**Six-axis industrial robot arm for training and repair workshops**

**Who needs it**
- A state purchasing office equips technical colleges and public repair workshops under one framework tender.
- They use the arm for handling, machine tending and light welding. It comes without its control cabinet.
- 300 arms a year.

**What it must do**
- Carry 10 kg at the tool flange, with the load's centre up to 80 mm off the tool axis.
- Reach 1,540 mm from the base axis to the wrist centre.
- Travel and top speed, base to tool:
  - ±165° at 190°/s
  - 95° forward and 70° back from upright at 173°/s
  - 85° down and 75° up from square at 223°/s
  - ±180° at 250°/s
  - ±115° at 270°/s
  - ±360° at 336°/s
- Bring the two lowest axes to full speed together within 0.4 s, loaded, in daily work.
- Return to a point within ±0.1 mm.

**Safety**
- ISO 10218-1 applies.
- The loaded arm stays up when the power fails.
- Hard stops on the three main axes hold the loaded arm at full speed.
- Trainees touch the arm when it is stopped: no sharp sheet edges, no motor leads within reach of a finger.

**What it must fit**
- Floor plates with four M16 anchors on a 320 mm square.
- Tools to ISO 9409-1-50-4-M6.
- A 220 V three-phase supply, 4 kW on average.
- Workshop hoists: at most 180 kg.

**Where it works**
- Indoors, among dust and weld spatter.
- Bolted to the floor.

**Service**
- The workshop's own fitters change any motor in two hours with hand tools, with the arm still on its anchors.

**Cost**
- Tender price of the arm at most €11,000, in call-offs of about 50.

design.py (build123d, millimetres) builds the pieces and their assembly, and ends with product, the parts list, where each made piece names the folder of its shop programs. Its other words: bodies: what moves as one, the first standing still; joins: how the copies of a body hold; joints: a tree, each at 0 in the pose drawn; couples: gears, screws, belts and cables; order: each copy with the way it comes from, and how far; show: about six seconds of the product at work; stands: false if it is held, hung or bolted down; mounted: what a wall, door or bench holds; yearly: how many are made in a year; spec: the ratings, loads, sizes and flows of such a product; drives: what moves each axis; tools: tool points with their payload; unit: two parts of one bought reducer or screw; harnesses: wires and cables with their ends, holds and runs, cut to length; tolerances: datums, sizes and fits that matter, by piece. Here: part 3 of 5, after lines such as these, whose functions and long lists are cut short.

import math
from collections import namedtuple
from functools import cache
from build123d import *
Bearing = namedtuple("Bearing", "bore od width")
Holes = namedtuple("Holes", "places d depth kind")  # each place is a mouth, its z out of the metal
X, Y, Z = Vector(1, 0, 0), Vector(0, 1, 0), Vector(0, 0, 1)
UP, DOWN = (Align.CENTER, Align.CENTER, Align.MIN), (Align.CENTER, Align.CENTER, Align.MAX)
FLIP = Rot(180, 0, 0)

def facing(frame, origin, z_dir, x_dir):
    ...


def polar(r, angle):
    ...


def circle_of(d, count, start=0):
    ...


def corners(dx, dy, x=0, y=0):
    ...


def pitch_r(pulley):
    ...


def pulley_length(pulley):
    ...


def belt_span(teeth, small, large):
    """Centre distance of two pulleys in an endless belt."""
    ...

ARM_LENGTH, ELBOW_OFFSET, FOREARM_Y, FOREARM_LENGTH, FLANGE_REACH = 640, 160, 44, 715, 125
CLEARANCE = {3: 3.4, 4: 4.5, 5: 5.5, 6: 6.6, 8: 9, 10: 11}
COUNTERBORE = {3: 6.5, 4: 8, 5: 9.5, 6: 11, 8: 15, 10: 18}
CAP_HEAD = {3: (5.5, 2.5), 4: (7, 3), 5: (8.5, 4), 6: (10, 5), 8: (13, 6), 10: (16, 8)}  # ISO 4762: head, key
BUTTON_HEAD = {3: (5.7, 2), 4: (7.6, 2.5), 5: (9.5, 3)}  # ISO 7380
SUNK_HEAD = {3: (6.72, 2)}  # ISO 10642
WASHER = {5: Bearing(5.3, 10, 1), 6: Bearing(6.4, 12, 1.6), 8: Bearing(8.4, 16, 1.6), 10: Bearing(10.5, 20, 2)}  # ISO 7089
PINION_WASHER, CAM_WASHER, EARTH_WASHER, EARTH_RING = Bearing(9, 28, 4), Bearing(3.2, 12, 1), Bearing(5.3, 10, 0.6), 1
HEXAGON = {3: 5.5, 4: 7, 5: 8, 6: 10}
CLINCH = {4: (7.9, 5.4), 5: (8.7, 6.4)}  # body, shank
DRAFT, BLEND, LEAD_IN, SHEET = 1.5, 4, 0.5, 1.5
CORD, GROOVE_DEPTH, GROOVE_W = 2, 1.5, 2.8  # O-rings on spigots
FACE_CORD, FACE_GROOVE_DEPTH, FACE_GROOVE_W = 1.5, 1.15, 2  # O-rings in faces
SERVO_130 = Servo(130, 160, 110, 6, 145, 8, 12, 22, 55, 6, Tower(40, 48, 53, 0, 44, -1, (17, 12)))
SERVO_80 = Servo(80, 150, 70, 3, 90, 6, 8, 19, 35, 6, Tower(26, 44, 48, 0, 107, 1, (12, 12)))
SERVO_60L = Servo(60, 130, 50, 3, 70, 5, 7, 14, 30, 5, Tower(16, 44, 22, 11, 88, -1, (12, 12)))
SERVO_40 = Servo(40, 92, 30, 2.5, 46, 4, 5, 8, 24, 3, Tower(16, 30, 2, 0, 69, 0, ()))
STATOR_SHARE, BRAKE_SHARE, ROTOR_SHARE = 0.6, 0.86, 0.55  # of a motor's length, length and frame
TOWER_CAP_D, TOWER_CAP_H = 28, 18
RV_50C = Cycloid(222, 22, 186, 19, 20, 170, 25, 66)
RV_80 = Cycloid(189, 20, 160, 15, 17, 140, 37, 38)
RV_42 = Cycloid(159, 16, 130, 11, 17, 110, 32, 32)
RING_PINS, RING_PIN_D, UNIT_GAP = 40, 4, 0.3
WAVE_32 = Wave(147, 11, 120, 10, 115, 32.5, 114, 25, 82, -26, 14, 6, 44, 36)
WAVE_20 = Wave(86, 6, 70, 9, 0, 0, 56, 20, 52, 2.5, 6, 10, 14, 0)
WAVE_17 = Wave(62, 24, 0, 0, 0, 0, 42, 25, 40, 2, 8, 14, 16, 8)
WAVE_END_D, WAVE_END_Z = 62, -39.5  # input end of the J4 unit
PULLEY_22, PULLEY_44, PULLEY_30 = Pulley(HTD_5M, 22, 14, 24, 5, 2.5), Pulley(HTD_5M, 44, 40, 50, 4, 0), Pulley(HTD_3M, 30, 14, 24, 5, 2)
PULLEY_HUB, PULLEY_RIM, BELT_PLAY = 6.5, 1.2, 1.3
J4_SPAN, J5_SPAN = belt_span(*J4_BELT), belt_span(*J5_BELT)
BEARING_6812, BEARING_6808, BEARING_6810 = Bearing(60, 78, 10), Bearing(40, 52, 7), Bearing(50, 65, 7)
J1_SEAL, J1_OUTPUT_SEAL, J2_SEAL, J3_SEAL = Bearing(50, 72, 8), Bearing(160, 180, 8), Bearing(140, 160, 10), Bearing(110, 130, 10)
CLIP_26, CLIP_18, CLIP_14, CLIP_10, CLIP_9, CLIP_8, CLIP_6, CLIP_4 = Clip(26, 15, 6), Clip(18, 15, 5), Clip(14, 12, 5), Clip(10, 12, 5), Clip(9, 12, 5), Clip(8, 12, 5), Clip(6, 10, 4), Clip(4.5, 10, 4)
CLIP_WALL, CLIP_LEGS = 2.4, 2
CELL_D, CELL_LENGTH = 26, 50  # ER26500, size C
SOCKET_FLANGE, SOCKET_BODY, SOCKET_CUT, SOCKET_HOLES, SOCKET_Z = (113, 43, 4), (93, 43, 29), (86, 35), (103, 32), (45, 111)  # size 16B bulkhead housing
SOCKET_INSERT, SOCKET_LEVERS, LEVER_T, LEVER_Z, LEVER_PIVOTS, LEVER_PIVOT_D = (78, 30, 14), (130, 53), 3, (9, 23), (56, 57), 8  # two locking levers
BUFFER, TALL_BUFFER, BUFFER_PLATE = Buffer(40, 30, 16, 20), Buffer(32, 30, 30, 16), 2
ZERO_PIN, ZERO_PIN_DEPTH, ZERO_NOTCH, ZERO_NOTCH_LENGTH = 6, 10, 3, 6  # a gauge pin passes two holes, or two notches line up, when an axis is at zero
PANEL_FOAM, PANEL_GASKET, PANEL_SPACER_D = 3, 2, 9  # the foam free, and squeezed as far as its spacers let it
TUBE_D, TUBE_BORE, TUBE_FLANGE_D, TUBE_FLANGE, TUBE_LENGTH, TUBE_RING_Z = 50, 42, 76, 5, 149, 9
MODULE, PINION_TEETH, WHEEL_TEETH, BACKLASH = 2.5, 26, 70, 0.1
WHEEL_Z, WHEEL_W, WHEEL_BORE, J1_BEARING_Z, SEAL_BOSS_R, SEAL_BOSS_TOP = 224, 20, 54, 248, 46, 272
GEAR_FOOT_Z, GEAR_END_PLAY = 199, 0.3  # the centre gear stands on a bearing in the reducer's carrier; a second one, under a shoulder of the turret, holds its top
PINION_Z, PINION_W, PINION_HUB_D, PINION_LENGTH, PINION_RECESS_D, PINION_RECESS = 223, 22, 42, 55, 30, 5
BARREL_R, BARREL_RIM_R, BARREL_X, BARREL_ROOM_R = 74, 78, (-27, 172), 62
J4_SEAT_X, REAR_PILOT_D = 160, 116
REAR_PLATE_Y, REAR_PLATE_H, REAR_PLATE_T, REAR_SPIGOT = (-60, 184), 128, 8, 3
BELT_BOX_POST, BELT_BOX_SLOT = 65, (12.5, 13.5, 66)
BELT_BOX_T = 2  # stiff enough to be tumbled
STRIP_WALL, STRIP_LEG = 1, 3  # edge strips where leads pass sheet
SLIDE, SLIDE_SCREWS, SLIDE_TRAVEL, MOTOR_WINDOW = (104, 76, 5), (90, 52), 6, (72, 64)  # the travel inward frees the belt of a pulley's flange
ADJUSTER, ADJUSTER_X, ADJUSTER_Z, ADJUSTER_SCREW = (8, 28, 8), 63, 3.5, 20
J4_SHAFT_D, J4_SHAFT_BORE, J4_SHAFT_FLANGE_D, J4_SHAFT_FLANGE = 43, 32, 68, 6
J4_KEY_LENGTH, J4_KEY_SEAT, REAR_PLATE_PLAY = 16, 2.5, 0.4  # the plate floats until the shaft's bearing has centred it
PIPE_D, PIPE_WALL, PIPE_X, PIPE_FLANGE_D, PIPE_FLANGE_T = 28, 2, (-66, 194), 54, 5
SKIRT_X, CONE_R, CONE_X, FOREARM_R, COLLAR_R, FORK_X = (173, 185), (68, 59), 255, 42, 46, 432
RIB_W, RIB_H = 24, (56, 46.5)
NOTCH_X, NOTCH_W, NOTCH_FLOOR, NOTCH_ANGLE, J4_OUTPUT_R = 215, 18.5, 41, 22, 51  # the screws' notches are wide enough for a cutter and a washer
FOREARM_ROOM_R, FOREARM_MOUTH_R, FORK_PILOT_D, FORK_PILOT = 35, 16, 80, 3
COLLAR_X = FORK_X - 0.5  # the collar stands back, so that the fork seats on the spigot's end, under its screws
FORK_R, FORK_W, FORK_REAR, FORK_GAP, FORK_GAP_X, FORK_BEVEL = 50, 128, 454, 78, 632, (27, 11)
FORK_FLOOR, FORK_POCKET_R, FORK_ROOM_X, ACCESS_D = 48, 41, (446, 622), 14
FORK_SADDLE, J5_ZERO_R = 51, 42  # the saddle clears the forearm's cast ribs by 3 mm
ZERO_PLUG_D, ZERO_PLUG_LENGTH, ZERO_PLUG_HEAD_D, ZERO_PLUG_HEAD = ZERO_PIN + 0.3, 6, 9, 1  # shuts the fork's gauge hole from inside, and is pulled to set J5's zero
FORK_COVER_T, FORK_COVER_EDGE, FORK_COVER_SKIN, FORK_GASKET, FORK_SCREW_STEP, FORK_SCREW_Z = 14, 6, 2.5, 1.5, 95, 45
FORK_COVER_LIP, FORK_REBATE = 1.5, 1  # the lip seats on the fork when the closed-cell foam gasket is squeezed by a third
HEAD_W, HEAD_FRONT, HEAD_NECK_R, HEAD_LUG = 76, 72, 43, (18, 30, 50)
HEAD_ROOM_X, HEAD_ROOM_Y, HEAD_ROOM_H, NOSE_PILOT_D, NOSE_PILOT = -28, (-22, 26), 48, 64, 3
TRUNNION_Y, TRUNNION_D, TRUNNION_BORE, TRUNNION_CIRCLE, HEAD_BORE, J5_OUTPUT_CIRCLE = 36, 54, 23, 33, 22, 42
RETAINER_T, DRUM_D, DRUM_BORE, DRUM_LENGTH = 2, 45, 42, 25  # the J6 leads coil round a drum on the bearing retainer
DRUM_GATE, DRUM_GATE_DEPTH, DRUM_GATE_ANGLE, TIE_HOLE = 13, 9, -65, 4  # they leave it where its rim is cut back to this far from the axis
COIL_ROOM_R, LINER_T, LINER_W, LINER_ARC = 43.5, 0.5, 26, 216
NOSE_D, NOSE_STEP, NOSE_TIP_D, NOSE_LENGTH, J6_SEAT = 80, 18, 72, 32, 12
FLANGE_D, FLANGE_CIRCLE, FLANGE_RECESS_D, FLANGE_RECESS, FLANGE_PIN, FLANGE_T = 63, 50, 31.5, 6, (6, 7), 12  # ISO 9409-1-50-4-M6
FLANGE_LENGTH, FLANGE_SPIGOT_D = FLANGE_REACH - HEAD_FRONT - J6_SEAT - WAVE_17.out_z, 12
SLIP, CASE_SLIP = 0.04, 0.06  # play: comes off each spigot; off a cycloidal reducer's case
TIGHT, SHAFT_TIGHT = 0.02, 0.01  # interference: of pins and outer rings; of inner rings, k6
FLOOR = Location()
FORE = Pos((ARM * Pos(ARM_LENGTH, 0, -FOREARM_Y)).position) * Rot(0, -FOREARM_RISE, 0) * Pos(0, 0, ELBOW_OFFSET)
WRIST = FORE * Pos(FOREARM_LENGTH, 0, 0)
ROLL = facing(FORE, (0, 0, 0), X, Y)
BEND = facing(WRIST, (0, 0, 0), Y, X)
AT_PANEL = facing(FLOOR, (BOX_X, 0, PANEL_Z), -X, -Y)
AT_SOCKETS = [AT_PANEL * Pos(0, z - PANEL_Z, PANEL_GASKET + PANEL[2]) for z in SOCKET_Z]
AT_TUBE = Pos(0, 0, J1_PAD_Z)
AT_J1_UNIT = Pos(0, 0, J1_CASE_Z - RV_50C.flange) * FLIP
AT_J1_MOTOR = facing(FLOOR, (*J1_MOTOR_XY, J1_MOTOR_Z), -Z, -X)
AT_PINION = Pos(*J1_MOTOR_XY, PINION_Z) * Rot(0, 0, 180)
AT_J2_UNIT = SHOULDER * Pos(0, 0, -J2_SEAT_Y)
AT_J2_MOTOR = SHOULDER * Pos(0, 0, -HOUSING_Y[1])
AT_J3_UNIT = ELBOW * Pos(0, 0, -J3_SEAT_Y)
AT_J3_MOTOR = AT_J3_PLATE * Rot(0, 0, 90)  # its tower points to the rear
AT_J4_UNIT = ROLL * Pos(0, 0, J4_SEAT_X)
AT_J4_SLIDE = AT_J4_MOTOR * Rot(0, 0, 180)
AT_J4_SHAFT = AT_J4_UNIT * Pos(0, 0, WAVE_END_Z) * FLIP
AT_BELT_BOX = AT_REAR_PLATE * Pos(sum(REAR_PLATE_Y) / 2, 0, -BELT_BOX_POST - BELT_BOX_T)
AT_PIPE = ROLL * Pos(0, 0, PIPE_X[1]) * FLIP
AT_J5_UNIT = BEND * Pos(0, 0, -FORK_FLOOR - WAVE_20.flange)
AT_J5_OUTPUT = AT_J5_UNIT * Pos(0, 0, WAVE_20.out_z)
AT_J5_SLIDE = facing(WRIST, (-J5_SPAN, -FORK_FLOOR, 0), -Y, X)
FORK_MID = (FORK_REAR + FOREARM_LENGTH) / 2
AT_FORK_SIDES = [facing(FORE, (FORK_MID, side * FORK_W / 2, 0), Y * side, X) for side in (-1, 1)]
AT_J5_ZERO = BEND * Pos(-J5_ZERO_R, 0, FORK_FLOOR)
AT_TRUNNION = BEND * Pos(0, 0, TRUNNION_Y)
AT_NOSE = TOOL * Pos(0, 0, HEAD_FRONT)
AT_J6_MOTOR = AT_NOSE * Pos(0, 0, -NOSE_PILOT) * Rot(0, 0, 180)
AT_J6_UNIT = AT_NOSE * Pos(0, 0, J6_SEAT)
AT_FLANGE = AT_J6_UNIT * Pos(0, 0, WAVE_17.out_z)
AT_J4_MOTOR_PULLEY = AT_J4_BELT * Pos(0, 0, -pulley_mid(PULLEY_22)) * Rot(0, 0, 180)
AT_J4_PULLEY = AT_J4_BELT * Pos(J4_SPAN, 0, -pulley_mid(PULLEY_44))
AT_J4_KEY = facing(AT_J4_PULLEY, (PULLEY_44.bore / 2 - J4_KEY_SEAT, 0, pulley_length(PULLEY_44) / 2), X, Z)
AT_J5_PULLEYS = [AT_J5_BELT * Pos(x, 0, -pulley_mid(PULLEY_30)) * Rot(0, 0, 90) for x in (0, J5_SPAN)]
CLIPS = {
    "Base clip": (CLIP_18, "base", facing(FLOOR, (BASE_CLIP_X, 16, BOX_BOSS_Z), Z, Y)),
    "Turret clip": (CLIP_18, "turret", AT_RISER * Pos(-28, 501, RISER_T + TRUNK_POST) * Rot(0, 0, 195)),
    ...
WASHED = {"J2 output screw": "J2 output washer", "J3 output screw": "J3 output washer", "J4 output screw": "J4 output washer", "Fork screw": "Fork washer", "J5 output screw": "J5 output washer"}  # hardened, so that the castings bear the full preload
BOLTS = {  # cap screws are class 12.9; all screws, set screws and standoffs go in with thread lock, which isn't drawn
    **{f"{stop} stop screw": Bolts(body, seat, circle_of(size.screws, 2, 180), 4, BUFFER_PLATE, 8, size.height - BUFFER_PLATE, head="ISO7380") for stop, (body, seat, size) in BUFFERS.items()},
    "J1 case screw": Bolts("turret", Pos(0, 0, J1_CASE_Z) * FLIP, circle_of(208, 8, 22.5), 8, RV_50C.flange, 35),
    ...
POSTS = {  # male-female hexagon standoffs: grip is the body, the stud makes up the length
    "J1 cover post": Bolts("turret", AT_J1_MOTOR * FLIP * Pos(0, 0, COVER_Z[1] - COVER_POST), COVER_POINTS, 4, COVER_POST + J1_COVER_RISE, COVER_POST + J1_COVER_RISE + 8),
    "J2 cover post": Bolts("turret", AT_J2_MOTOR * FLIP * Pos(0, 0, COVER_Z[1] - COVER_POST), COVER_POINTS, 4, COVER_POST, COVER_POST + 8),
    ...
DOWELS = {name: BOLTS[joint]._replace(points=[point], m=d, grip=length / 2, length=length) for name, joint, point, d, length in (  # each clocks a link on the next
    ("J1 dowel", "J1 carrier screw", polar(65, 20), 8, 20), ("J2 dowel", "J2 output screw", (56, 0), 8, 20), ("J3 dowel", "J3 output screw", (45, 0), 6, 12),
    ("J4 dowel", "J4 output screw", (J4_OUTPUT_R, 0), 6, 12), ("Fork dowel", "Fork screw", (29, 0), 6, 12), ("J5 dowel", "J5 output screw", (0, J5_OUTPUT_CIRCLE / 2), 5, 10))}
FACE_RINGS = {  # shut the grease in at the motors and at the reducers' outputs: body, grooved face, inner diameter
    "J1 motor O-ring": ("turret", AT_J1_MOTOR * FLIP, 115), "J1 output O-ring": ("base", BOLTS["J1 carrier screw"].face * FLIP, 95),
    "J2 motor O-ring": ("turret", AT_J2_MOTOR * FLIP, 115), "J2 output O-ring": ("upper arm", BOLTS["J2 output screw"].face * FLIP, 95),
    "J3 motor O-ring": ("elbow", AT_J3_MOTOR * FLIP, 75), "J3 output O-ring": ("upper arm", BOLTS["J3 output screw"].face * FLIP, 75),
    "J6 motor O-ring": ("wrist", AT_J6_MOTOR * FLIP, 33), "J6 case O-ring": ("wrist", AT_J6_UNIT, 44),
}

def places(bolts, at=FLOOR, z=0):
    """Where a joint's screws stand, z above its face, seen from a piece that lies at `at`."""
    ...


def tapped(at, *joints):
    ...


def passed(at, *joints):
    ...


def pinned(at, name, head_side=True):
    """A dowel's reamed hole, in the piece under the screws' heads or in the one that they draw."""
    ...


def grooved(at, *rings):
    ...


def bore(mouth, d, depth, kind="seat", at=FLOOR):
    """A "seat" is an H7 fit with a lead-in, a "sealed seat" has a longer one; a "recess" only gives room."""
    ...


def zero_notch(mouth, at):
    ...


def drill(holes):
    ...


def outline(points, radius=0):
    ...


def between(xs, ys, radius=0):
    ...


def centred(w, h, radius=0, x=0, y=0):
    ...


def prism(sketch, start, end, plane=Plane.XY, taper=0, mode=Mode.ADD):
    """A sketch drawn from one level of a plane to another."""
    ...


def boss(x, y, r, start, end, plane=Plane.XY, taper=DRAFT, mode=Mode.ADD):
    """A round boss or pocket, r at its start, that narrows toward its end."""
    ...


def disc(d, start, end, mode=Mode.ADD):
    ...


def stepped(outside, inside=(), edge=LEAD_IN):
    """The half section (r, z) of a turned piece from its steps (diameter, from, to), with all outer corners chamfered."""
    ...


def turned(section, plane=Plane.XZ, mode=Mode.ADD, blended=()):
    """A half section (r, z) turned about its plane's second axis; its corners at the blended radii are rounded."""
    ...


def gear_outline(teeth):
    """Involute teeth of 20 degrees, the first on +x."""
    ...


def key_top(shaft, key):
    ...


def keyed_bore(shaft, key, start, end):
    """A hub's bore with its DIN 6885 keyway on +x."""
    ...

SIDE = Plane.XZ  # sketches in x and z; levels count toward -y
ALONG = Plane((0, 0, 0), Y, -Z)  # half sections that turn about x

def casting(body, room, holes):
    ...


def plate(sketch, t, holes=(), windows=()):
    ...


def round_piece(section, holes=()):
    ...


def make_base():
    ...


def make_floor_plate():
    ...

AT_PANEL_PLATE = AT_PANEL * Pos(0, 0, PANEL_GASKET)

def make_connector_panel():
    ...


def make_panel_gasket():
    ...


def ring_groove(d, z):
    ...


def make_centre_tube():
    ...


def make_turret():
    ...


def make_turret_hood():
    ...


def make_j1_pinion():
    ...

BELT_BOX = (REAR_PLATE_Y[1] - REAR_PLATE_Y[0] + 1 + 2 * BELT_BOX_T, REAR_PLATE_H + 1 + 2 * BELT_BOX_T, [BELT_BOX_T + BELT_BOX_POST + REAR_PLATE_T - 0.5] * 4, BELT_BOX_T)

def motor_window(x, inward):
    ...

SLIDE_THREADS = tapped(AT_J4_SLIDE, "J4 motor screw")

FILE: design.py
def make_motor_slide():
    with BuildPart() as slide:
        with BuildSketch():
            RectangleRounded(*SLIDE[:2], 4)
            Circle(SERVO_60L.pilot / 2 + 0.2, mode=Mode.SUBTRACT)
            with Locations(*corners(SLIDE[0], SLIDE_SCREWS[1])):
                SlotCenterToCenter(SLIDE[0] - SLIDE_SCREWS[0] + 2 * SLIDE_TRAVEL, CLEARANCE[4], mode=Mode.SUBTRACT)
        extrude(amount=SLIDE[2])
        drill(SLIDE_THREADS)
    return slide.part


ADJUSTER_HOLES = passed(AT_J4_SLIDE * Pos(ADJUSTER_X, 0, 0), "J4 adjuster screw") + [Holes([facing(FLOOR, (ADJUSTER[0] / 2, 0, ADJUSTER_Z), X, Y)], 3, ADJUSTER[0], "through tap")]


def make_belt_adjuster():
    return plate(centred(*ADJUSTER[:2]), ADJUSTER[2], ADJUSTER_HOLES)


J4_SHOULDER = J4_SEAT_X + WAVE_END_Z - BARREL_X[0] + REAR_PLATE_T - BEARING_6808.width
J4_PULLEY_SEAT = J4_SHOULDER + BEARING_6808.width
J4_SHAFT_END = J4_PULLEY_SEAT + 30
J4_SHAFT_SECTION = stepped([(J4_SHAFT_FLANGE_D, -3, J4_SHAFT_FLANGE), (J4_SHAFT_D, J4_SHAFT_FLANGE, J4_SHOULDER), (BEARING_6808.bore + SHAFT_TIGHT, J4_SHOULDER, J4_PULLEY_SEAT), (PULLEY_44.bore - SLIP, J4_PULLEY_SEAT + 0.3, J4_SHAFT_END)],
                           [(WAVE_END_D, -3, 0), (J4_SHAFT_BORE, 0, J4_SHAFT_END)])
J4_SHAFT_HOLES = passed(AT_J4_SHAFT, "J4 shaft screw")
KEY_SEAT = Plane(AT_J4_SHAFT.inverse() * AT_J4_KEY)


def key_plan():
    with BuildSketch() as plan:
        SlotOverall(J4_KEY_LENGTH, PULLEY_44.key)
    return plan.sketch


def make_j4_input_shaft():
    with BuildPart() as shaft:
        turned(J4_SHAFT_SECTION)
        prism(key_plan(), 0, PULLEY_44.key, KEY_SEAT, mode=Mode.SUBTRACT)
        drill(J4_SHAFT_HOLES)
    return shaft.part


PIPE_LENGTH, PIPE_BORE = PIPE_X[1] - PIPE_X[0], PIPE_D - 2 * PIPE_WALL
PIPE_SECTION = stepped([(PIPE_FLANGE_D - SLIP, 0, PIPE_FLANGE_T), (PIPE_D, PIPE_FLANGE_T, PIPE_LENGTH)], [(PIPE_BORE, 0, PIPE_LENGTH)], 0)
PIPE_HOLES = passed(AT_PIPE, "Pipe screw")


def make_guide_pipe():
    """Turned in one with its flange, so that it runs true inside the input shaft"""
    return round_piece(PIPE_SECTION, PIPE_HOLES)


# ================================================================ forearm and wrist
@cache
def forearm_body():
    (rear, skirt), tip = SKIRT_X, FORK_X + FORK_PILOT
    pilot = (FORK_PILOT_D - SLIP) / 2
    with BuildPart() as tube:
        for turn in (0, 90):  # four flat ribs
            prism(Rot(0, 0, turn) * outline([(-CONE_R[0], 1 - RIB_W / 2), (0, -1 - RIB_W / 2), (CONE_R[0], 1 - RIB_W / 2), (CONE_R[0], RIB_W / 2 - 1), (0, RIB_W / 2 + 1), (-CONE_R[0], RIB_W / 2 - 1)]), CONE_X - 1, FORK_X, Plane.YZ)
        turned([(0, CONE_X - 1), (RIB_H[0], CONE_X - 1), (RIB_H[1], FORK_X - 6), (FOREARM_R, FORK_X - 4), (0, FORK_X - 4)], ALONG, Mode.INTERSECT)
        turned([(0, rear), (BARREL_RIM_R, rear), (BARREL_RIM_R, skirt), (CONE_R[0] + 2, skirt + 1), (CONE_R[0], skirt + 4), (CONE_R[1], CONE_X - 2), (CONE_R[1] - 2, CONE_X), (FOREARM_R + 4, CONE_X + 1), (FOREARM_R, CONE_X + 6),
                (FOREARM_R, FORK_X - 20), (COLLAR_R, FORK_X - 12), (COLLAR_R, COLLAR_X), (pilot, COLLAR_X), (pilot, tip - LEAD_IN), (pilot - LEAD_IN, tip), (0, tip)], ALONG)
        fillet([e for e in tube.edges().filter_by(GeomType.CIRCLE) if round(e.center().X, 3) == skirt], BLEND)
    return tube.part


@cache
def forearm_room():
    with BuildPart() as room:
        turned([(0, SKIRT_X[0]), (FOREARM_MOUTH_R, SKIRT_X[0]), (FOREARM_MOUTH_R, NOTCH_X - 10), (FOREARM_ROOM_R, NOTCH_X), (FOREARM_ROOM_R, FORK_X - 28), (FOREARM_MOUTH_R, FORK_X - 20), (FOREARM_MOUTH_R, FORK_X + FORK_PILOT), (0, FORK_X + FORK_PILOT)], ALONG, blended=[FOREARM_ROOM_R])
    return room.part


FOREARM_RECESS = [(WAVE_32.od - 1, SKIRT_X[0], SKIRT_X[0] + 4.5), (WAVE_32.nose_d + 4, SKIRT_X[0] + 4.5, SKIRT_X[1] - 3), (WAVE_32.out_d, SKIRT_X[1] - 3, SKIRT_X[1]), (PIPE_FLANGE_D, SKIRT_X[1], PIPE_X[1])]
FOREARM_HOLES = ([h for d, x0, x1 in FOREARM_RECESS for h in bore(ROLL * Pos(0, 0, x0) * FLIP, d, x1 - x0, "seat" if d <= WAVE_32.out_d else "recess", FORE)]
                 + passed(FORE, "J4 output screw") + tapped(FORE, "Pipe screw", "Fork screw") + pinned(FORE, "J4 dowel") + pinned(FORE, "Fork dowel", False) + zero_notch(ROLL * Pos(BARREL_RIM_R, 0, SKIRT_X[0]) * FLIP, FORE))


def notch_plans():
    """Room for the heads of two output screws, on each of the cone's four sides."""
    y = polar(J4_OUTPUT_R, NOTCH_ANGLE)[1]
    return [between((NOTCH_X, CONE_X + 12), (side * y - NOTCH_W / 2, side * y + NOTCH_W / 2), 3.2) for side in (-1, 1)]


def make_forearm_tube():
    cast = casting(forearm_body(), forearm_room(), FOREARM_HOLES)
    with BuildPart() as tube:
        add(cast)
        for turn in range(0, 360, 90):
            for plan in notch_plans():
                prism(plan, NOTCH_FLOOR, BARREL_RIM_R, Plane.XY.rotated((turn, 0, 0)), mode=Mode.SUBTRACT)
    return tube.part


def fork_plan(r=FORK_R):
    with BuildSketch() as plan:
        with Locations((FORK_MID, 0)):
            SlotCenterToCenter(FOREARM_LENGTH - FORK_REAR, 2 * r)
    return plan.sketch


def fork_pocket(r=FORK_POCKET_R, stock=0, nose=COIL_ROOM_R):
    with BuildSketch() as plan:
        add(between((FORK_ROOM_X[0] - 2 + stock, FOREARM_LENGTH), (-r, r)))
        fillet(plan.vertices().group_by(Axis.X)[0], 12)
        with Locations((FOREARM_LENGTH, 0)):
            Circle(nose - stock)
    return plan.sketch


def fork_gap(stock=0):
    return between((FORK_GAP_X + stock, FOREARM_LENGTH + 2 * FORK_R), (stock - FORK_GAP / 2, FORK_GAP / 2 - stock), 10.5)


def fork_saddle(stock=0):
    return between((FORK_REAR - 2 * FORK_R, FORK_X - stock), (stock - FORK_SADDLE, FORK_SADDLE - stock))


@cache
def fork_body():
    (run, drop), top = FORK_BEVEL, FORK_R + 2
    with BuildPart() as fork:
        for side in (-1, 1):
            prism(fork_plan(FORK_R + 1), 0, side * FORK_W / 2, SIDE, 1)
        for side in (-1, 1):
            prism(outline([(FORK_GAP_X - run, side * top), (FORK_GAP_X + 12, side * (top - drop - 5)), (FORK_GAP_X + 12, side * top)]), 3 - FORK_GAP / 2, FORK_GAP / 2 - 3, SIDE, mode=Mode.SUBTRACT)
    return fork.part


@cache
def fork_room():
    (rear, front), (run, drop), half = FORK_ROOM_X, FORK_BEVEL, FORK_POCKET_R + 2
    with BuildPart() as room:
        prism(outline([(rear, -half), (front - run, -half), (front, drop - half), (front, half - drop), (front - run, half), (rear, half)], 8), FORK_GAP / 2, -FORK_GAP / 2, SIDE)
        prism(between((rear + 2, front - 16), (7 - half, half - 7), 10), -FORK_GAP / 2, -FORK_W / 2, SIDE)
        prism(motor_window(FOREARM_LENGTH - J5_SPAN, 1), FORK_GAP / 2, FORK_W / 2, SIDE)
    return room.part


ACCESS_HOLES = places(BOLTS["Fork screw"], z=FORK_GAP_X - FORK_X - FORK_PILOT)  # the driver passes here
CHEEK = FORK_FLOOR - FORK_GAP / 2
FORK_HOLES = (bore(BEND * Pos(0, 0, FORK_FLOOR), BEARING_6810.od, CHEEK, at=FORE) + bore(BEND * Pos(0, 0, -FORK_FLOOR) * FLIP, WAVE_20.nose_d, CHEEK, at=FORE)  # both are bored from the belt's side
              + bore(AT_J5_ZERO, ZERO_PIN, CHEEK, "ream", FORE) + bore(ROLL * Pos(0, 0, FORK_X) * FLIP, FORK_PILOT_D, FORK_PILOT, at=FORE)
              + [Holes([FORE.inverse() * p for p in ACCESS_HOLES], ACCESS_D, FORK_GAP_X - FORK_ROOM_X[1] + 2, "through")]
              + bore(ROLL * Pos(0, 0, FORK_X) * FLIP, 2 * FOREARM_MOUTH_R - 2, FORK_ROOM_X[0] - FORK_X, "through", FORE)
              + passed(FORE, "Fork screw") + pinned(FORE, "Fork dowel") + tapped(FORE, "J5 case screw", "J5 slide screw", "J5 adjuster screw", "Belt cover screw", "Cable cover screw", "Fork clip post", "Fork earth screw", BOLTS["Cheek clip screw"]._replace(wall=10)))


def make_wrist_fork():
    cast = casting(fork_body(), fork_room(), FORK_HOLES)
    with BuildPart() as fork:
        add(cast)
        for cut in (fork_gap(), fork_saddle()):
            prism(cut, -2 * FORK_R, 2 * FORK_R, mode=Mode.SUBTRACT)
        for side in (-1, 1):
            prism(fork_pocket(), side * FORK_FLOOR, side * FORK_W / 2, SIDE, mode=Mode.SUBTRACT)
    return fork.part


FORK_COVER_HOLES = passed(AT_FORK_SIDES[0], "Belt cover screw")


def cover_plans(room=0):
    return [Pos(-FORK_MID, 0) * plan for plan in (fork_plan(), fork_plan(FORK_R - FORK_COVER_LIP - room), fork_pocket(FORK_POCKET_R - 1, nose=COIL_ROOM_R + LINER_T))]


def make_fork_cover():
    rim, rebate, pocket = cover_plans()
    with BuildPart() as cover:
        prism(rim, 0, FORK_COVER_T)
        fillet(cover.edges().group_by(Axis.Z)[-1], FORK_COVER_EDGE)
        prism(rebate, 0, FORK_REBATE, mode=Mode.SUBTRACT)
        prism(pocket, 0, FORK_COVER_T - FORK_COVER_SKIN, mode=Mode.SUBTRACT)
        drill(FORK_COVER_HOLES)
    return cover.part


def make_fork_gasket():
    _, edge, pocket = cover_plans(0.3)
    return plate(edge, FORK_GASKET, FORK_COVER_HOLES[:1], [pocket])


@cache
def head_body(stock=0):
    (lug, lug_w, lug_top), front = HEAD_LUG, HEAD_FRONT + stock
    with BuildPart() as head:
        turned([(0, 0), (FORK_R - 2, 0), (HEAD_NECK_R, HEAD_FRONT - lug), (HEAD_NECK_R, front), (0, front)], ALONG)
        prism(centred(4 * FORK_R, 4 * FORK_R), -HEAD_W / 2 - stock, HEAD_W / 2 + stock, SIDE, mode=Mode.INTERSECT)
        for side in (-1, 1):
            boss(0, 0, FORK_R, 0, side * (HEAD_W / 2 + stock), SIDE, 1)
            prism(between((HEAD_FRONT - lug - 1, HEAD_FRONT - 1), (-lug_top + 3, lug_top), 4), 0, side * lug_w / 2, SIDE, DRAFT)
    return head.part

@cache
def head_room():
    with BuildPart() as room:
        prism(between(HEAD_ROOM_Y, (-HEAD_ROOM_H / 2, HEAD_ROOM_H / 2), 9), HEAD_ROOM_X, HEAD_FRONT + 5, Plane.YZ)
        fillet(room.edges().group_by(Axis.X)[0], BLEND)
    return room.part


HEAD_HOLES = (bore(BEND * Pos(0, 0, -HEAD_W / 2) * FLIP, WAVE_20.out_d, HEAD_W / 2 - FORK_FLOOR - WAVE_20.flange + WAVE_20.out_z, at=WRIST)
              + bore(BEND * Pos(0, 0, HEAD_W / 2), TRUNNION_D, HEAD_W / 2 - TRUNNION_Y, at=WRIST) + bore(BEND * Pos(-J5_ZERO_R, 0, HEAD_W / 2), ZERO_PIN, ZERO_PIN_DEPTH, "dowel", WRIST)
              + bore(AT_J5_OUTPUT * FLIP, HEAD_BORE, TRUNNION_Y + FORK_FLOOR + WAVE_20.flange - WAVE_20.out_z, "ream", WRIST)  # passes the leads, and is the datum of both seats
              + bore(AT_NOSE, NOSE_PILOT_D, NOSE_PILOT + 0.5, at=WRIST) + passed(WRIST, "J5 output screw") + pinned(WRIST, "J5 dowel") + tapped(WRIST, BOLTS["Trunnion screw"]._replace(wall=14), "Nose screw"))


def make_wrist_head():
    return casting(head_body(), head_room(), HEAD_HOLES)


TRUNNION_LENGTH = FORK_FLOOR - TRUNNION_Y
TRUNNION_SECTION = stepped([(TRUNNION_D - SLIP, 0, TRUNNION_LENGTH - BEARING_6810.width), (BEARING_6810.bore + SHAFT_TIGHT, TRUNNION_LENGTH - BEARING_6810.width, TRUNNION_LENGTH)], [(TRUNNION_BORE, 0, TRUNNION_LENGTH)])
TRUNNION_HOLES = passed(AT_TRUNNION, "Trunnion screw")


def make_trunnion():
    return round_piece(TRUNNION_SECTION, TRUNNION_HOLES)


AT_RETAINER = AT_TRUNNION * Pos(0, 0, TRUNNION_LENGTH)
RETAINER_SECTION = stepped([(TRUNNION_D, 0, RETAINER_T), (DRUM_D, RETAINER_T, DRUM_LENGTH)], [(TRUNNION_BORE + 1, 0, RETAINER_T), (DRUM_BORE, RETAINER_T, DRUM_LENGTH)])
RETAINER_HOLES = passed(AT_RETAINER, "Trunnion screw") + bore(facing(FLOOR, (DRUM_D / 2, 0, DRUM_LENGTH - DRUM_GATE_DEPTH + 1), X, Z), TIE_HOLE, DRUM_D - DRUM_BORE, "through")


def drum_gate():
    return Rot(0, 0, DRUM_GATE_ANGLE) * between((DRUM_GATE, DRUM_D), (-DRUM_D / 2, DRUM_D / 2))


def make_bearing_retainer():
    """Keeps the cheek's bearing on the trunnion; its smooth drum hides the screws from the coiled leads, which are tied to its rim"""
    with BuildPart() as retainer:
        turned(RETAINER_SECTION)
        prism(drum_gate(), DRUM_LENGTH - DRUM_GATE_DEPTH, DRUM_LENGTH, mode=Mode.SUBTRACT)
        drill(RETAINER_HOLES)
    return retainer.part


def make_coil_liner():
    """Keeps the opening coil off the fork and its cover"""
    with BuildPart() as liner:
        with BuildSketch(Plane.XZ.rotated((0, 0, -LINER_ARC / 2))):
            add(between((COIL_ROOM_R - LINER_T, COIL_ROOM_R), (0, LINER_W)))
        revolve(axis=Axis.Z, revolution_arc=LINER_ARC)
    return liner.part


NOSE_SECTION = stepped([(NOSE_PILOT_D - SLIP, -NOSE_PILOT, 0), (NOSE_D, 0, NOSE_STEP), (NOSE_TIP_D, NOSE_STEP, NOSE_LENGTH)], [(SERVO_40.pilot, -NOSE_PILOT, J6_SEAT), (WAVE_17.od, J6_SEAT, NOSE_LENGTH)])
NOSE_HOLES = passed(AT_NOSE, "Nose screw") + tapped(AT_NOSE, "J6 motor screw", "J6 case screw") + grooved(AT_NOSE, "J6 motor O-ring", "J6 case O-ring") + zero_notch(Pos(0, -NOSE_TIP_D / 2, NOSE_LENGTH), FLOOR)


def make_wrist_nose():
    return round_piece(NOSE_SECTION, NOSE_HOLES)


FLANGE_SECTION = stepped([(FLANGE_SPIGOT_D - SLIP, -2, 0), (WAVE_17.out_d, 0, FLANGE_LENGTH - FLANGE_T), (FLANGE_D, FLANGE_LENGTH - FLANGE_T, FLANGE_LENGTH)])
FLANGE_HOLES = (bore(Pos(0, 0, FLANGE_LENGTH), FLANGE_RECESS_D, FLANGE_RECESS) + passed(AT_FLANGE, "Flange screw")
                + [Holes([Pos(x, y, FLANGE_LENGTH) for x, y in circle_of(FLANGE_CIRCLE, 4, 45)], 6, FLANGE_T, "through tap"), Holes([Pos(FLANGE_CIRCLE / 2, 0, FLANGE_LENGTH)], *FLANGE_PIN, "dowel")]
                + zero_notch(Pos(0, -FLANGE_D / 2, FLANGE_LENGTH), FLOOR))


def make_tool_flange():
    return round_piece(FLANGE_SECTION, FLANGE_HOLES)


# ================================================================ bought units
def servo_levels(m):
    """Where the stator housing and the brake housing end, behind the flange face."""
    return -round(STATOR_SHARE * m.length), -round(BRAKE_SHARE * m.length)


def servo_bearing(m):
    return Bearing(m.shaft + 2, round(0.42 * m.frame), round(0.11 * m.frame))


def servo_bearing_places(m, at):
    return [at * Pos(0, 0, z) for z in (-servo_bearing(m).width - 1, servo_levels(m)[0] + 1)]


def servo_outline(m):
    """The frame, relieved at its corners for the screws."""
    with BuildSketch() as frame:
        Rectangle(m.frame, m.frame)
        inner = m.circle / math.sqrt(8) - CAP_HEAD[m.screw][0] / 2 - 0.6
        with Locations(*corners(m.frame + 2 * inner, m.frame + 2 * inner)):
            RectangleRounded(m.frame, m.frame, CAP_HEAD[m.screw][0] / 2, mode=Mode.SUBTRACT)
    return frame.sketch


def servo_sockets(m):
    """The mouths of the power socket and the encoder socket, z outward."""
    t = m.tower
    top, levels = m.frame / 2 + t.height, [k * t.length / 4 - t.z for k in (1, -1)]
    if t.out:
        return [facing(FLOOR, (t.x + t.out * t.w / 2, top + 1 - max(t.sockets), z), X * t.out, Z) for z in levels]
    return [facing(FLOOR, (t.x, top, z), Y, X) for z in levels]


@cache
def make_motor_stator(m):
    end, bearing, t = servo_levels(m)[0], servo_bearing(m), m.tower
    top = m.frame / 2 + t.height
    with BuildPart() as stator:
        prism(centred(m.frame, m.frame, m.frame / 14), 0, -m.flange)
        prism(servo_outline(m), -m.flange, end)
        turned(stepped([(m.pilot - SLIP, -1, m.boss)]))
        prism(centred(t.w, t.length, 1.5, t.x, -t.z), -m.frame / 2, -top, SIDE)
        if m is SERVO_130:
            boss(0, -t.z - 3, TOWER_CAP_D / 2, -top, -top - TOWER_CAP_H, SIDE, 0)
        for k, mouth in enumerate(servo_sockets(m)):
            with Locations(mouth):
                if t.sockets:
                    Cylinder(t.sockets[k] / 2, 10, align=DOWN, mode=Mode.SUBTRACT)
                    Cylinder(t.sockets[k] / 2 - 2, 10, align=DOWN)
                elif t.height > 6:
                    Box(10.2, 7.2, 6, align=DOWN, mode=Mode.SUBTRACT)
        near, far = -bearing.width - 1, end + bearing.width + 1
        turned(stepped([(bearing.bore + 1, end, end + 1), (bearing.od, end + 1, far), (ROTOR_SHARE * m.frame + 1, far, near), (bearing.od, near, -1), (bearing.bore + 1, -1, m.boss)], edge=0), mode=Mode.SUBTRACT)
        drill([Holes([Pos(x, y) for x, y in circle_of(m.circle, 4, 45)], CLEARANCE[m.screw], m.flange, "through")])
    return stator.part


ROTOR_THREADS = {SERVO_130: tapped(AT_J1_MOTOR, "Pinion screw"), SERVO_80: tapped(AT_J3_MOTOR, "J3 gear screw"), SERVO_40: tapped(AT_J6_MOTOR, "J6 cam screw")}
BRAKE_THREADS = {SERVO_130: tapped(AT_J1_MOTOR, "J1 cover post")}


@cache
def make_motor_rotor(m):
    (stator, brake), bearing = servo_levels(m), servo_bearing(m)
    near, far, tail = -bearing.width - 1.3, stator + bearing.width + 1.3, m.shaft / 2
    with BuildPart() as rotor:  # code disc, brake disc, magnets and keyed shaft
        turned(stepped([(0.4 * m.frame, brake - 4, brake - 3), (tail, brake - 3, stator - 5), (0.55 * m.frame, stator - 5, stator - 2), (bearing.bore - SLIP, stator - 2, far), (ROTOR_SHARE * m.frame, far, near),
                        (bearing.bore - SLIP, near, m.boss + 1), (m.shaft, m.boss + 1, m.reach)], edge=0))
        prism(between((0, key_top(m.shaft, m.key)), (-m.key / 2, m.key / 2)), m.boss + 5, m.reach - 2)
        drill(ROTOR_THREADS.get(m, []))
    return rotor.part


@cache
def make_motor_bearing(m):
    b = servo_bearing(m)
    return round_piece(stepped([(b.od, 0, b.width)], [(b.bore, 0, b.width)], 0.3))


@cache
def make_motor_brake(m):
    start, end = servo_levels(m)
    with BuildPart() as brake:
        prism(servo_outline(m), start, end)
        disc(0.55 * m.frame + 2, start, start - 5.3, Mode.SUBTRACT)
        disc(m.shaft / 2 + 1, start, end, Mode.SUBTRACT)
        drill(BRAKE_THREADS.get(m, []))
    return brake.part


@cache
def make_motor_cap(m):
    start, d = servo_levels(m)[1], 0.72 * m.frame
    with BuildPart() as cap:
        disc(d, start, -m.length)
        chamfer(cap.edges().sort_by(Axis.Z)[0], 1.5)
        disc(d - 4, start, 2 - m.length, Mode.SUBTRACT)
    return cap.part


@cache
def make_motor_encoder(m):
    top = servo_levels(m)[1] - 5
    with BuildPart() as board:
        disc(0.72 * m.frame - 4, top, top - 1.6)
        prism(centred(m.frame / 5, m.frame / 5), top - 1.6, top - 3)
    return board.part


GEAR_FOOT = AT_J1_UNIT.position.Z - GEAR_FOOT_Z


def planet_stage(u):
    """Sun diameter, and the diameter and levels of the carrier's recess for the three planets."""
    if u is RV_50C:
        return u.bore - 1, 0.88 * u.out_d, GEAR_FOOT - BEARING_6812.width - 1, -u.flange - u.tail
    return u.bore / 2 + 1, 0.62 * u.out_d, u.out_z - 23, u.out_z


CYCLOID_HOLES = {
    RV_50C: (passed(AT_J1_UNIT, "J1 case screw"), tapped(AT_J1_UNIT, "J1 carrier screw") + pinned(AT_J1_UNIT, "J1 dowel", False)),
    RV_80: (passed(AT_J2_UNIT, "J2 case screw")[:1], tapped(AT_J2_UNIT, "J2 output screw") + pinned(AT_J2_UNIT, "J2 dowel", False)),
    RV_42: (passed(AT_J3_UNIT, "J3 case screw")[:1], tapped(AT_J3_UNIT, "J3 output screw") + pinned(AT_J3_UNIT, "J3 dowel", False)),
}


def main_bearing_section(u, room=0):
    return corners(8 + 2 * room, 8 + 2 * room, u.out_d / 2, 0)


def main_bearing_places(u, at):
    return [at * Pos(0, 0, z) for z in (6, -u.flange - 6)]


def case_rings(u):
    """Where O-rings lie on a case: on its tail, and on its nose if that sits in a bore."""
    return [-u.flange - u.tail / 2] + [u.nose / 2] * (u is not RV_50C)


def make_cycloid_case(u):
    with BuildPart() as case:
        turned(stepped([(u.pilot - CASE_SLIP, -u.flange - u.tail, -u.flange), (u.od, -u.flange, 0), (u.pilot - CASE_SLIP, 0, u.nose)], [(u.out_d + 2 * UNIT_GAP, -u.flange - u.tail, u.nose)]))
        with PolarLocations(u.out_d / 2, RING_PINS):
            Cylinder(RING_PIN_D / 2, u.flange, align=DOWN)
        for place in main_bearing_places(u, FLOOR):
            turned([(r, z + place.position.Z) for r, z in main_bearing_section(u)], mode=Mode.SUBTRACT)
        for z in case_rings(u):
            ring_groove(u.pilot, z)
        if u is RV_50C:
            disc(J1_OUTPUT_SEAL.od, u.nose, u.nose - J1_OUTPUT_SEAL.width, Mode.SUBTRACT)
        drill(CYCLOID_HOLES[u][0])
    return case.part


@cache
def make_main_bearing(u):
    return round_piece(main_bearing_section(u))


def crank_circle(u):
    sun, recess = planet_stage(u)[:2]
    return (sun + recess) / 2 + 3


def make_cycloid_carrier(u):
    sun, recess, floor, mouth = planet_stage(u)
    way = math.copysign(1, mouth - floor)
    with BuildPart() as carrier:
        step = u.nose - J1_OUTPUT_SEAL.width - 0.5
        front = [(u.out_d - SLIP, UNIT_GAP, step), (J1_OUTPUT_SEAL.bore - SLIP, step, u.out_z)] if u is RV_50C else [(u.out_d - SLIP, UNIT_GAP, u.out_z)]
        for half in (front, [(u.out_d - SLIP, -u.flange - u.tail, -u.flange - UNIT_GAP)]):
            turned(stepped(half, [(u.bore, half[0][1], half[-1][2])], 1.5))
        for place in main_bearing_places(u, FLOOR):
            turned([(r, z + place.position.Z) for r, z in main_bearing_section(u, SLIP / 2)], mode=Mode.SUBTRACT)
        disc(recess + 6, floor, mouth, Mode.SUBTRACT)
        if u is RV_50C:  # seat and shoulder of the centre gear's lower bearing
            disc(BEARING_6812.od, floor, GEAR_FOOT, Mode.SUBTRACT)
            disc(BEARING_6812.od - 6, GEAR_FOOT, -u.flange, Mode.SUBTRACT)
        for k, (x, y) in enumerate(circle_of(crank_circle(u), 6)):  # three cranks with their planets, three pillars
            boss(x, y, u.out_d / 20, -u.flange - 1, 1, taper=0)
            if k % 2:
                boss(x, y, (crank_circle(u) - sun) / 2 - UNIT_GAP - 0.5, floor, floor + 10 * way, taper=0)
        drill(CYCLOID_HOLES[u][1])
    return carrier.part


@cache
def make_cycloid_disc(u):
    r, lobes = u.out_d / 2 - RING_PIN_D / 2 - UNIT_GAP, RING_PINS - 1
    with BuildPart() as lobed:
        with BuildSketch():
            Circle(r)
            with PolarLocations(r + 1, lobes):
                Circle(0.055 * r, mode=Mode.SUBTRACT)
            with PolarLocations(crank_circle(u) / 2, 6):
                Circle(u.out_d / 20, mode=Mode.SUBTRACT)
            Circle(u.bore / 2, mode=Mode.SUBTRACT)
        extrude(amount=UNIT_GAP - u.flange / 2)
    return lobed.part


def disc_places(u, at):
    return [at, at * Pos(0, 0, -u.flange / 2 - UNIT_GAP) * Rot(0, 0, 180)]


def make_input_gear(u, m, screw):
    b = BOLTS[screw]
    with BuildPart() as gear:
        turned(stepped([(u.bore - 2, m.boss + 2, m.reach + 6), (planet_stage(u)[0], m.reach + 6, m.reach + b.grip)], [(CLEARANCE[b.m], m.boss + 2, m.reach + b.grip)]))
        keyed_bore(m.shaft, m.key, m.boss, m.reach)
    return gear.part


def make_centre_gear():
    (journal, _, width), foot, shoulder = BEARING_6812, GEAR_FOOT_Z - WHEEL_Z, J1_BEARING_Z - WHEEL_Z
    with BuildPart() as gear:
        prism(gear_outline(WHEEL_TEETH), 0, WHEEL_W)
        turned(stepped([(journal, foot, foot + width), (planet_stage(RV_50C)[0] + 0.9, foot + width, shoulder), (journal, shoulder, shoulder + width)]))
        disc(WHEEL_BORE, foot, shoulder + width, Mode.SUBTRACT)
    return gear.part


WAVE_HOLES = {
    WAVE_32: (passed(AT_J4_UNIT, "J4 case screw"), tapped(AT_J4_UNIT, "J4 output screw") + pinned(AT_J4_UNIT, "J4 dowel", False), tapped(AT_J4_UNIT, "J4 shaft screw")),
    WAVE_20: (passed(AT_J5_UNIT, "J5 case screw"), tapped(AT_J5_UNIT, "J5 output screw") + pinned(AT_J5_UNIT, "J5 dowel", False), []),
    WAVE_17: (passed(AT_J6_UNIT, "J6 case screw"), tapped(AT_J6_UNIT, "Flange screw"), []),
}


def wave_output_section(u, room=0):
    """Flexspline cup and output ring, with the vee of its crossed rollers."""
    cup, r, vee = u.cup_d / 2 + room, min(u.out_d, (u.nose_d or u.od) - 8) / 2 + room / 10, u.disc_z + 2.5
    lip = min(u.flange + u.nose + UNIT_GAP, u.out_z - 0.6)
    return [(cup, u.cam_z - room), (cup, u.disc_z - room), (r, u.disc_z - room), (r, vee - 1.5), (r + 1.5, vee), (r, vee + 1.5), (r, lip)]


def make_wave_housing(u):
    body = [s for s in ((u.tail_d - SLIP, -u.tail, 0), (u.od - SLIP, 0, u.flange), (u.nose_d - SLIP, u.flange, u.flange + u.nose)) if s[2] > s[1]]
    room = wave_output_section(u, UNIT_GAP)
    with BuildPart() as housing:
        turned(stepped(body, [(u.cup_d if u is WAVE_17 else u.shaft + 2 * SLIP, -u.tail, u.flange + u.nose)], 0.3))
        turned([(0, room[0][1]), *room, (0, room[-1][1])], mode=Mode.SUBTRACT)
        drill(WAVE_HOLES[u][0])
    return housing.part


def make_wave_output(u):
    skin, wall, r = wave_output_section(u), u.cup_d / 2 - 0.8, (u.out_d - SLIP) / 2
    centre = u.shaft / 2 + UNIT_GAP if u is WAVE_32 else 0
    with BuildPart() as output:
        turned([*skin, (r, skin[-1][1] + 0.1), (r, u.out_z), (centre, u.out_z), (centre, u.disc_z), (wall, u.disc_z), (wall, u.cam_z)])
        if u is WAVE_17:
            disc(FLANGE_SPIGOT_D, u.out_z, u.out_z - 2.5, Mode.SUBTRACT)
        drill(WAVE_HOLES[u][1])
    return output.part


def make_wave_generator(u):
    with BuildPart() as generator:
        disc(u.cup_d - 2, u.cam_z, u.cam_z + u.cam_w)
        if u is WAVE_32:
            disc(u.shaft, WAVE_END_Z, u.out_z - 1)
            disc(WAVE_END_D - SLIP, WAVE_END_Z, -u.tail - 0.5)
            disc(u.bore, WAVE_END_Z, u.out_z, Mode.SUBTRACT)
        elif u is WAVE_20:
            disc(u.shaft, u.cam_z, -pulley_length(PULLEY_30) - 0.5)
            prism(between((0, key_top(u.shaft, PULLEY_30.key)), (-PULLEY_30.key / 2, PULLEY_30.key / 2)), -2, 1 - pulley_length(PULLEY_30))
        else:  # an end screw clamps the hub against the shoulder of the motor's shaft
            shoulder = SERVO_40.boss + 1 - NOSE_PILOT - J6_SEAT
            disc(u.shaft, u.cam_z, shoulder)
            keyed_bore(u.bore, SERVO_40.key, shoulder, u.disc_z)
        drill(WAVE_HOLES[u][2])
    return generator.part


def set_screw_holes(p):
    return [Holes([Rot(0, 0, turn) * facing(FLOOR, (p.hub / 2, 0, PULLEY_HUB / 2), X, Y) for turn in (120, 240)], 3, (p.hub - p.bore) / 2 + 0.3, "through tap")]


@cache
def make_pulley(p):
    tip, length, belt = pitch_r(p) - p.belt.land, pulley_length(p), p.belt
    rims = (PULLEY_HUB, length - PULLEY_RIM) if p.flange else ()
    with BuildPart() as pulley:
        with BuildSketch(Plane.XY.offset(PULLEY_HUB)):
            Circle(tip)
            with PolarLocations(tip - 0.11 * belt.pitch, p.teeth, 180 / p.teeth if p.flange else 0):
                Circle(belt.pitch / 3, mode=Mode.SUBTRACT)
        extrude(amount=length - PULLEY_HUB)
        for z in rims:
            disc(2 * (tip + p.flange), z, z + PULLEY_RIM)
        disc(p.hub, 0, PULLEY_HUB)
        keyed_bore(p.bore, p.key, 0, length)
        drill(set_screw_holes(p))
    return pulley.part


def make_belt(teeth, small, large):
    r1, r2, span = pitch_r(small), pitch_r(large), belt_span(teeth, small, large)
    wrap = math.acos((r2 - r1) / span)
    run = span * math.sin(wrap)
    half = r1 * wrap + run + r2 * (math.pi - wrap)

    def spot(s, h):
        """s along the pitch line from the small pulley's far side, h outside it."""
        s %= 2 * half
        side, s = (1, s) if s <= half else (-1, 2 * half - s)
        turn = min(s / r1, wrap) + max(s - r1 * wrap - run, 0) / r2
        share = min(max((s - r1 * wrap) / run, 0), 1)
        r = r1 + share * (r2 - r1) + h
        return share * span - r * math.cos(turn), side * r * math.sin(turn)

    pitch, width, back, land, tooth = small.belt
    flank = [(-0.28 * pitch, -land), (-0.13 * pitch, -land - tooth), (0.13 * pitch, -land - tooth), (0.28 * pitch, -land)]
    a, b = r1 * wrap, r1 * wrap + run
    with BuildPart() as belt:
        with BuildSketch():
            with BuildLine():
                for arc in ((-a, 0, a), (b, half, -b)):
                    ThreePointArc(*[spot(s, back) for s in arc])
                for side in (-1, 1):
                    Line(spot(side * a, back), spot(side * b, back))
            make_face()
            Polygon(*[spot((k + teeth % 2 / 2) * pitch + u, h) for k in range(teeth) for u, h in flank][::-1], align=None, mode=Mode.SUBTRACT)
        extrude(amount=width / 2, both=True)
    return belt.part


def ball_track(b):
    return (b.bore + b.od) / 4, 0.14 * (b.od - b.bore)


def make_outer_ring(b):
    track, ball = ball_track(b)
    with BuildPart() as ring:  # with its row of balls
        turned(stepped([(b.od, 0, b.width)], [(2 * track + ball, 0, b.width)], 0.3))
        with Locations((0, 0, b.width / 2)):
            Torus(track, ball)
    return ring.part


def make_inner_ring(b):
    track, ball = ball_track(b)
    with BuildPart() as ring:
        turned(stepped([(2 * track - ball, 0, b.width)], [(b.bore, 0, b.width)], 0.3))
        with Locations((0, 0, b.width / 2)):
            Torus(track, ball + SLIP, mode=Mode.SUBTRACT)
    return ring.part


def make_lip_seal(s):
    r, h, w = s.bore / 2, (s.od - s.bore) / 2, s.width
    case = [(0.93, 0), (1, 0.1), (1, 0.9), (0.93, 1), (0.76, 1), (0.72, 0.28)]
    lip = [(0.3, 0.28), (0.3, 0.95), (0.23, 0.95), (0, 0.72), (0.2, 0.28), (0.22, 0)]
    return round_piece([(r + a * h, b * w) for a, b in case] + [(r + a * w, b * w) for a, b in lip])


def make_o_ring(d):
    with BuildPart() as ring:
        Torus(d / 2 - GROOVE_DEPTH + CORD / 2, CORD / 2)
    return ring.part


def make_face_ring(d):
    with BuildPart() as ring:
        Torus((d + FACE_CORD) / 2, FACE_CORD / 2)
    return ring.part


def face_ring(name):
    _, face, d = FACE_RINGS[name]
    return face * Pos(0, 0, FACE_CORD / 2 - FACE_GROOVE_DEPTH) * make_face_ring(d)


def hexagon(flats):
    return outline(circle_of(flats / math.cos(math.radians(30)), 6, 30))


@cache
def make_screw(head, m, length):
    with BuildPart() as screw:
        disc(m, 0, -length)
        if head == "ISO4017":
            prism(hexagon(HEXAGON[m]), 0, 2 * m / 3)
        elif head == "ISO4026":
            prism(hexagon(m / 2), 0, -m / 2, mode=Mode.SUBTRACT)
        elif head == "ISO10642":
            d, key = SUNK_HEAD[m]
            turned([(0, 0), (d / 2, 0), (0, -d / 2)])
            prism(hexagon(key), 0, -m / 2, mode=Mode.SUBTRACT)
        else:
            (d, key), height = (CAP_HEAD[m], m) if head == "ISO4762" else (BUTTON_HEAD[m], 0.55 * m)
            crown = [(d / 2, height)] if head == "ISO4762" else [(d / 2, 0.2 * height), (0.4 * d, 0.7 * height), (0.25 * d, height)]
            turned([(0, 0), (d / 2, 0), *crown, (0, height)])
            prism(hexagon(key), height, 0.45 * height, mode=Mode.SUBTRACT)
    return screw.part


def post_thread(b):
    return min(2.2 * b.m, 0.7 * b.grip)


def make_post(b):
    with BuildPart() as post:
        prism(hexagon(HEXAGON[b.m]), 0, b.grip)
        disc(b.m, 0, b.grip - b.length)
        disc(b.m, b.grip, b.grip - post_thread(b), Mode.SUBTRACT)
    return post.part


def make_lock_nut():
    return plate(hexagon(HEXAGON[3]), 2.4, bore(FLIP, 3, 2.4, "through"))


def make_panel_spacer():
    return round_piece(stepped([(PANEL_SPACER_D, 0, PANEL_GASKET)], [(5.3, 0, PANEL_GASKET)], 0))


@cache
def make_washer(w):
    return round_piece(stepped([(w.od, 0, w.width)], [(w.bore, 0, w.width)], 0))


def make_grease_nipple():
    with BuildPart() as nipple:
        disc(6, 0, -5)
        prism(hexagon(7), 0, 3.5)
        turned([(0, 3.5), (2.2, 3.5), (2.2, 6), (3.25, 7.5), (2, 10), (0, 10)])
    return nipple.part


def make_angled_nipple():
    with BuildPart() as nipple:
        disc(6, 0, -5.5)
        prism(hexagon(9), 0, 12.5)
        turned([(0, 0), (3, 0), (2.45, 1.4), (2.45, 2.8), (3.25, 3.8), (3.25, 4.9), (1.6, 7.5), (0, 7.5)], Plane((4.5, 0, 8), Y, -Z))
        disc(2.5, -5.5, 8, Mode.SUBTRACT)
    return nipple.part


@cache
def make_buffer(b):
    with BuildPart() as block:
        prism(centred(b.length, b.width, 2), BUFFER_PLATE, b.height)
        drill([Holes([Pos(x, y, b.height) for x, y in circle_of(b.screws, 2)], COUNTERBORE[4], b.height, "through")])
    return block.part


@cache
def make_buffer_core(b):
    return plate(centred(b.length, b.width, 2), BUFFER_PLATE, [Holes([Pos(x, y, BUFFER_PLATE) for x, y in circle_of(b.screws, 2)], CLEARANCE[4], BUFFER_PLATE, "through")])


def make_sealing_cap(d, depth):
    with BuildPart() as cap:
        turned(stepped([(d, -depth, 0)]))
        disc(d - 4, -2, -depth, Mode.SUBTRACT)
    return cap.part


def make_zero_plug():
    with BuildPart() as plug:
        turned(stepped([(ZERO_PLUG_D, -ZERO_PLUG_LENGTH, 0), (ZERO_PLUG_HEAD_D, 0, ZERO_PLUG_HEAD)]))
    return plug.part


def make_edge_strip(w, h, radius, t, end):
    """A rubber channel along a slot in a sheet, as far as y = end."""
    with BuildPart() as strip:
        outer = centred(w + 2 * STRIP_LEG, h + 2 * STRIP_LEG, radius + STRIP_LEG)
        for z in (-STRIP_WALL, t):
            prism(outer, z, z + STRIP_WALL)
        prism(centred(w, h, radius), 0, t)
        prism(centred(w - 2 * STRIP_WALL, h - 2 * STRIP_WALL, radius - STRIP_WALL), -STRIP_WALL, t + STRIP_WALL, mode=Mode.SUBTRACT)
        split(bisect_by=SIDE.offset(-end))
    return strip.part


AT_BOX_STRIP = facing(AT_BELT_BOX, (BELT_BOX_SLOT[0] - sum(REAR_PLATE_Y) / 2, BELT_BOX_T - BELT_BOX[1] / 2, BELT_BOX[2][0]), -Y, X)


def make_end_bush(d, inside):
    """Lines a tube's end; without its ribs"""
    return round_piece(stepped([(inside + 0.08, -8, 0), (d, 0, 2)], [(inside - 3, -8, 2)], 1))


def clip_eye(clip):
    r = clip.d / 2 + CLIP_WALL
    return Pos(-r - clip.screw, 0, r)


@cache
def make_clip(clip):
    x, _, z = clip_eye(clip).position
    with BuildPart() as band:
        prism(between((x, clip.screw + 1), (-clip.width / 2, clip.width / 2)), 0, CLIP_LEGS)
        boss(x, z, z - 0.1, -clip.width / 2, clip.width / 2, SIDE, 0)
        boss(x, z, clip.d / 2, -clip.width / 2, clip.width / 2, SIDE, 0, Mode.SUBTRACT)
        disc(clip.screw + 0.4, 0, CLIP_LEGS, Mode.SUBTRACT)
    return band.part


def make_backup_cell():
    return round_piece(stepped([(CELL_D, -CELL_LENGTH / 2, CELL_LENGTH / 2)], edge=1))


def make_socket():
    with BuildPart() as socket:
        (long, wide), (apart, over) = SOCKET_LEVERS, LEVER_PIVOTS
        prism(centred(long, wide, 2 * LEVER_T), *LEVER_Z)  # the levers lie open
        prism(centred(long - 2 * LEVER_T, wide - 2 * LEVER_T, LEVER_T), *LEVER_Z, mode=Mode.SUBTRACT)
        prism(centred(apart - 2 * LEVER_PIVOT_D, over), *LEVER_Z, mode=Mode.SUBTRACT)
        for side in (-1, 1):
            boss(side * apart / 2, sum(LEVER_Z) / 2, LEVER_PIVOT_D / 2, -over / 2, over / 2, SIDE, 0)
        for w, h, top in (SOCKET_FLANGE, SOCKET_BODY):
            prism(centred(w, h, 3), 0, top)
        prism(centred(SOCKET_BODY[0] - 8, SOCKET_BODY[1] - 8, 2), SOCKET_FLANGE[2], SOCKET_BODY[2], mode=Mode.SUBTRACT)
        prism(centred(*SOCKET_INSERT[:2], 2), -SOCKET_INSERT[2], SOCKET_BODY[2] - 8)
        drill([Holes([Pos(x, y, SOCKET_FLANGE[2]) for x, y in corners(*SOCKET_HOLES)], CLEARANCE[4], SOCKET_FLANGE[2], "through")])
    return socket.part


def make_clinch_nut(m):
    return round_piece(stepped([(CLINCH[m][1], -0.9, 0), (CLINCH[m][0], 0, 2)], [(m, -0.9, 2)], 0))


def screws(name):
    b = BOLTS[name]
    return [place * make_screw(b.head, b.m, b.length) for place in places(b, z=b.grip + (WASHER[b.m].width if name in WASHED else 0))]


def washers(name):
    b = BOLTS[name]
    return [place * make_washer(WASHER[b.m]) for place in places(b, z=b.grip)]


def screw_plug(b):
    return places(b, z=b.grip)[0] * make_screw("ISO4026", b.m, b.length)


def make_dowel(b):
    """Diamond pin: the round shank is pressed in; the head is relieved toward the spigot, so that it only clocks."""
    with BuildSketch() as head:
        Circle((b.m - TIGHT) / 2)
        Polygon((0.4 * b.m, 0), (0, 0.7 * b.m), (-0.4 * b.m, 0), (0, -0.7 * b.m), align=None, mode=Mode.INTERSECT)
    with BuildPart() as pin:
        turned(stepped([(b.m + TIGHT, 0, b.length)], edge=b.m / 10))
        with BuildSketch():
            Circle(b.m)
            add(head.sketch, mode=Mode.SUBTRACT)
        extrude(amount=b.grip, mode=Mode.SUBTRACT)
    return pin.part


def dowel(name):
    b = DOWELS[name]
    x, y = b.points[0]
    return places(b, z=-b.grip)[0] * Rot(0, 0, math.degrees(math.atan2(y, x))) * make_dowel(b)


def posts(name):
    post = make_post(POSTS[name])
    return [place * post for place in places(POSTS[name])]


def clip(name):
    size, _, place = CLIPS[name]
    return place * make_clip(size)


MAIN_MOTORS, SLIDES = (AT_J1_MOTOR, AT_J2_MOTOR), (AT_J4_SLIDE, AT_J5_SLIDE)
PULLEYS = {"J4 motor pulley-1": (AT_J4_MOTOR_PULLEY, PULLEY_22), "Small pulley-1": (AT_J5_PULLEYS[0], PULLEY_30), "Small pulley-2": (AT_J5_PULLEYS[1], PULLEY_30), "Large pulley-1": (AT_J4_PULLEY, PULLEY_44)}
EARTH_SCREWS = ["Earth screw", "Panel earth screw", "Arm earth screw", "Elbow earth screw", "Fork earth screw"]
EARTHS = [(f"{name}-{k}", place) for name in EARTH_SCREWS for k, place in enumerate(places(BOLTS[name]), 1)]
AT_CELL = CLIPS["Battery clip"][2] * clip_eye(CLIP_26) * Rot(-90, 0, 0)

if __name__ == "__main__":
    assembly = Compound(children=[
        FLOOR * make_base(),  # Base-1
        BOLTS["Floor plate screw"].face * make_floor_plate(),  # Floor plate-1
        AT_PANEL * make_panel_gasket(),  # Panel gasket-1
        *[at * make_panel_spacer() for at in places(BOLTS["Panel screw"])],  # Panel spacer
        AT_PANEL_PLATE * make_connector_panel(),  # Connector panel-1
        AT_SOCKETS[0] * make_socket(),  # Power socket-1
        AT_SOCKETS[1] * make_socket(),  # Signal socket-1
        AT_TUBE * make_centre_tube(),  # Centre tube-1

        AT_TUBE * Pos(0, 0, TUBE_RING_Z) * make_o_ring(TUBE_D),  # Tube O-ring-1
        *[AT_TUBE * end * make_end_bush(TUBE_D, TUBE_BORE) for end in (Pos(0, 0, -TUBE_FLANGE) * FLIP, Pos(0, 0, TUBE_LENGTH))],  # Tube bush
        FLOOR * make_turret(),  # Turret-1
        FLOOR * make_turret_hood(),  # Turret hood-1
        AT_PINION * make_j1_pinion(),  # J1 pinion-1
        AT_PINION * Pos(0, 0, PINION_RECESS) * FLIP * make_washer(PINION_WASHER),  # Pinion washer-1
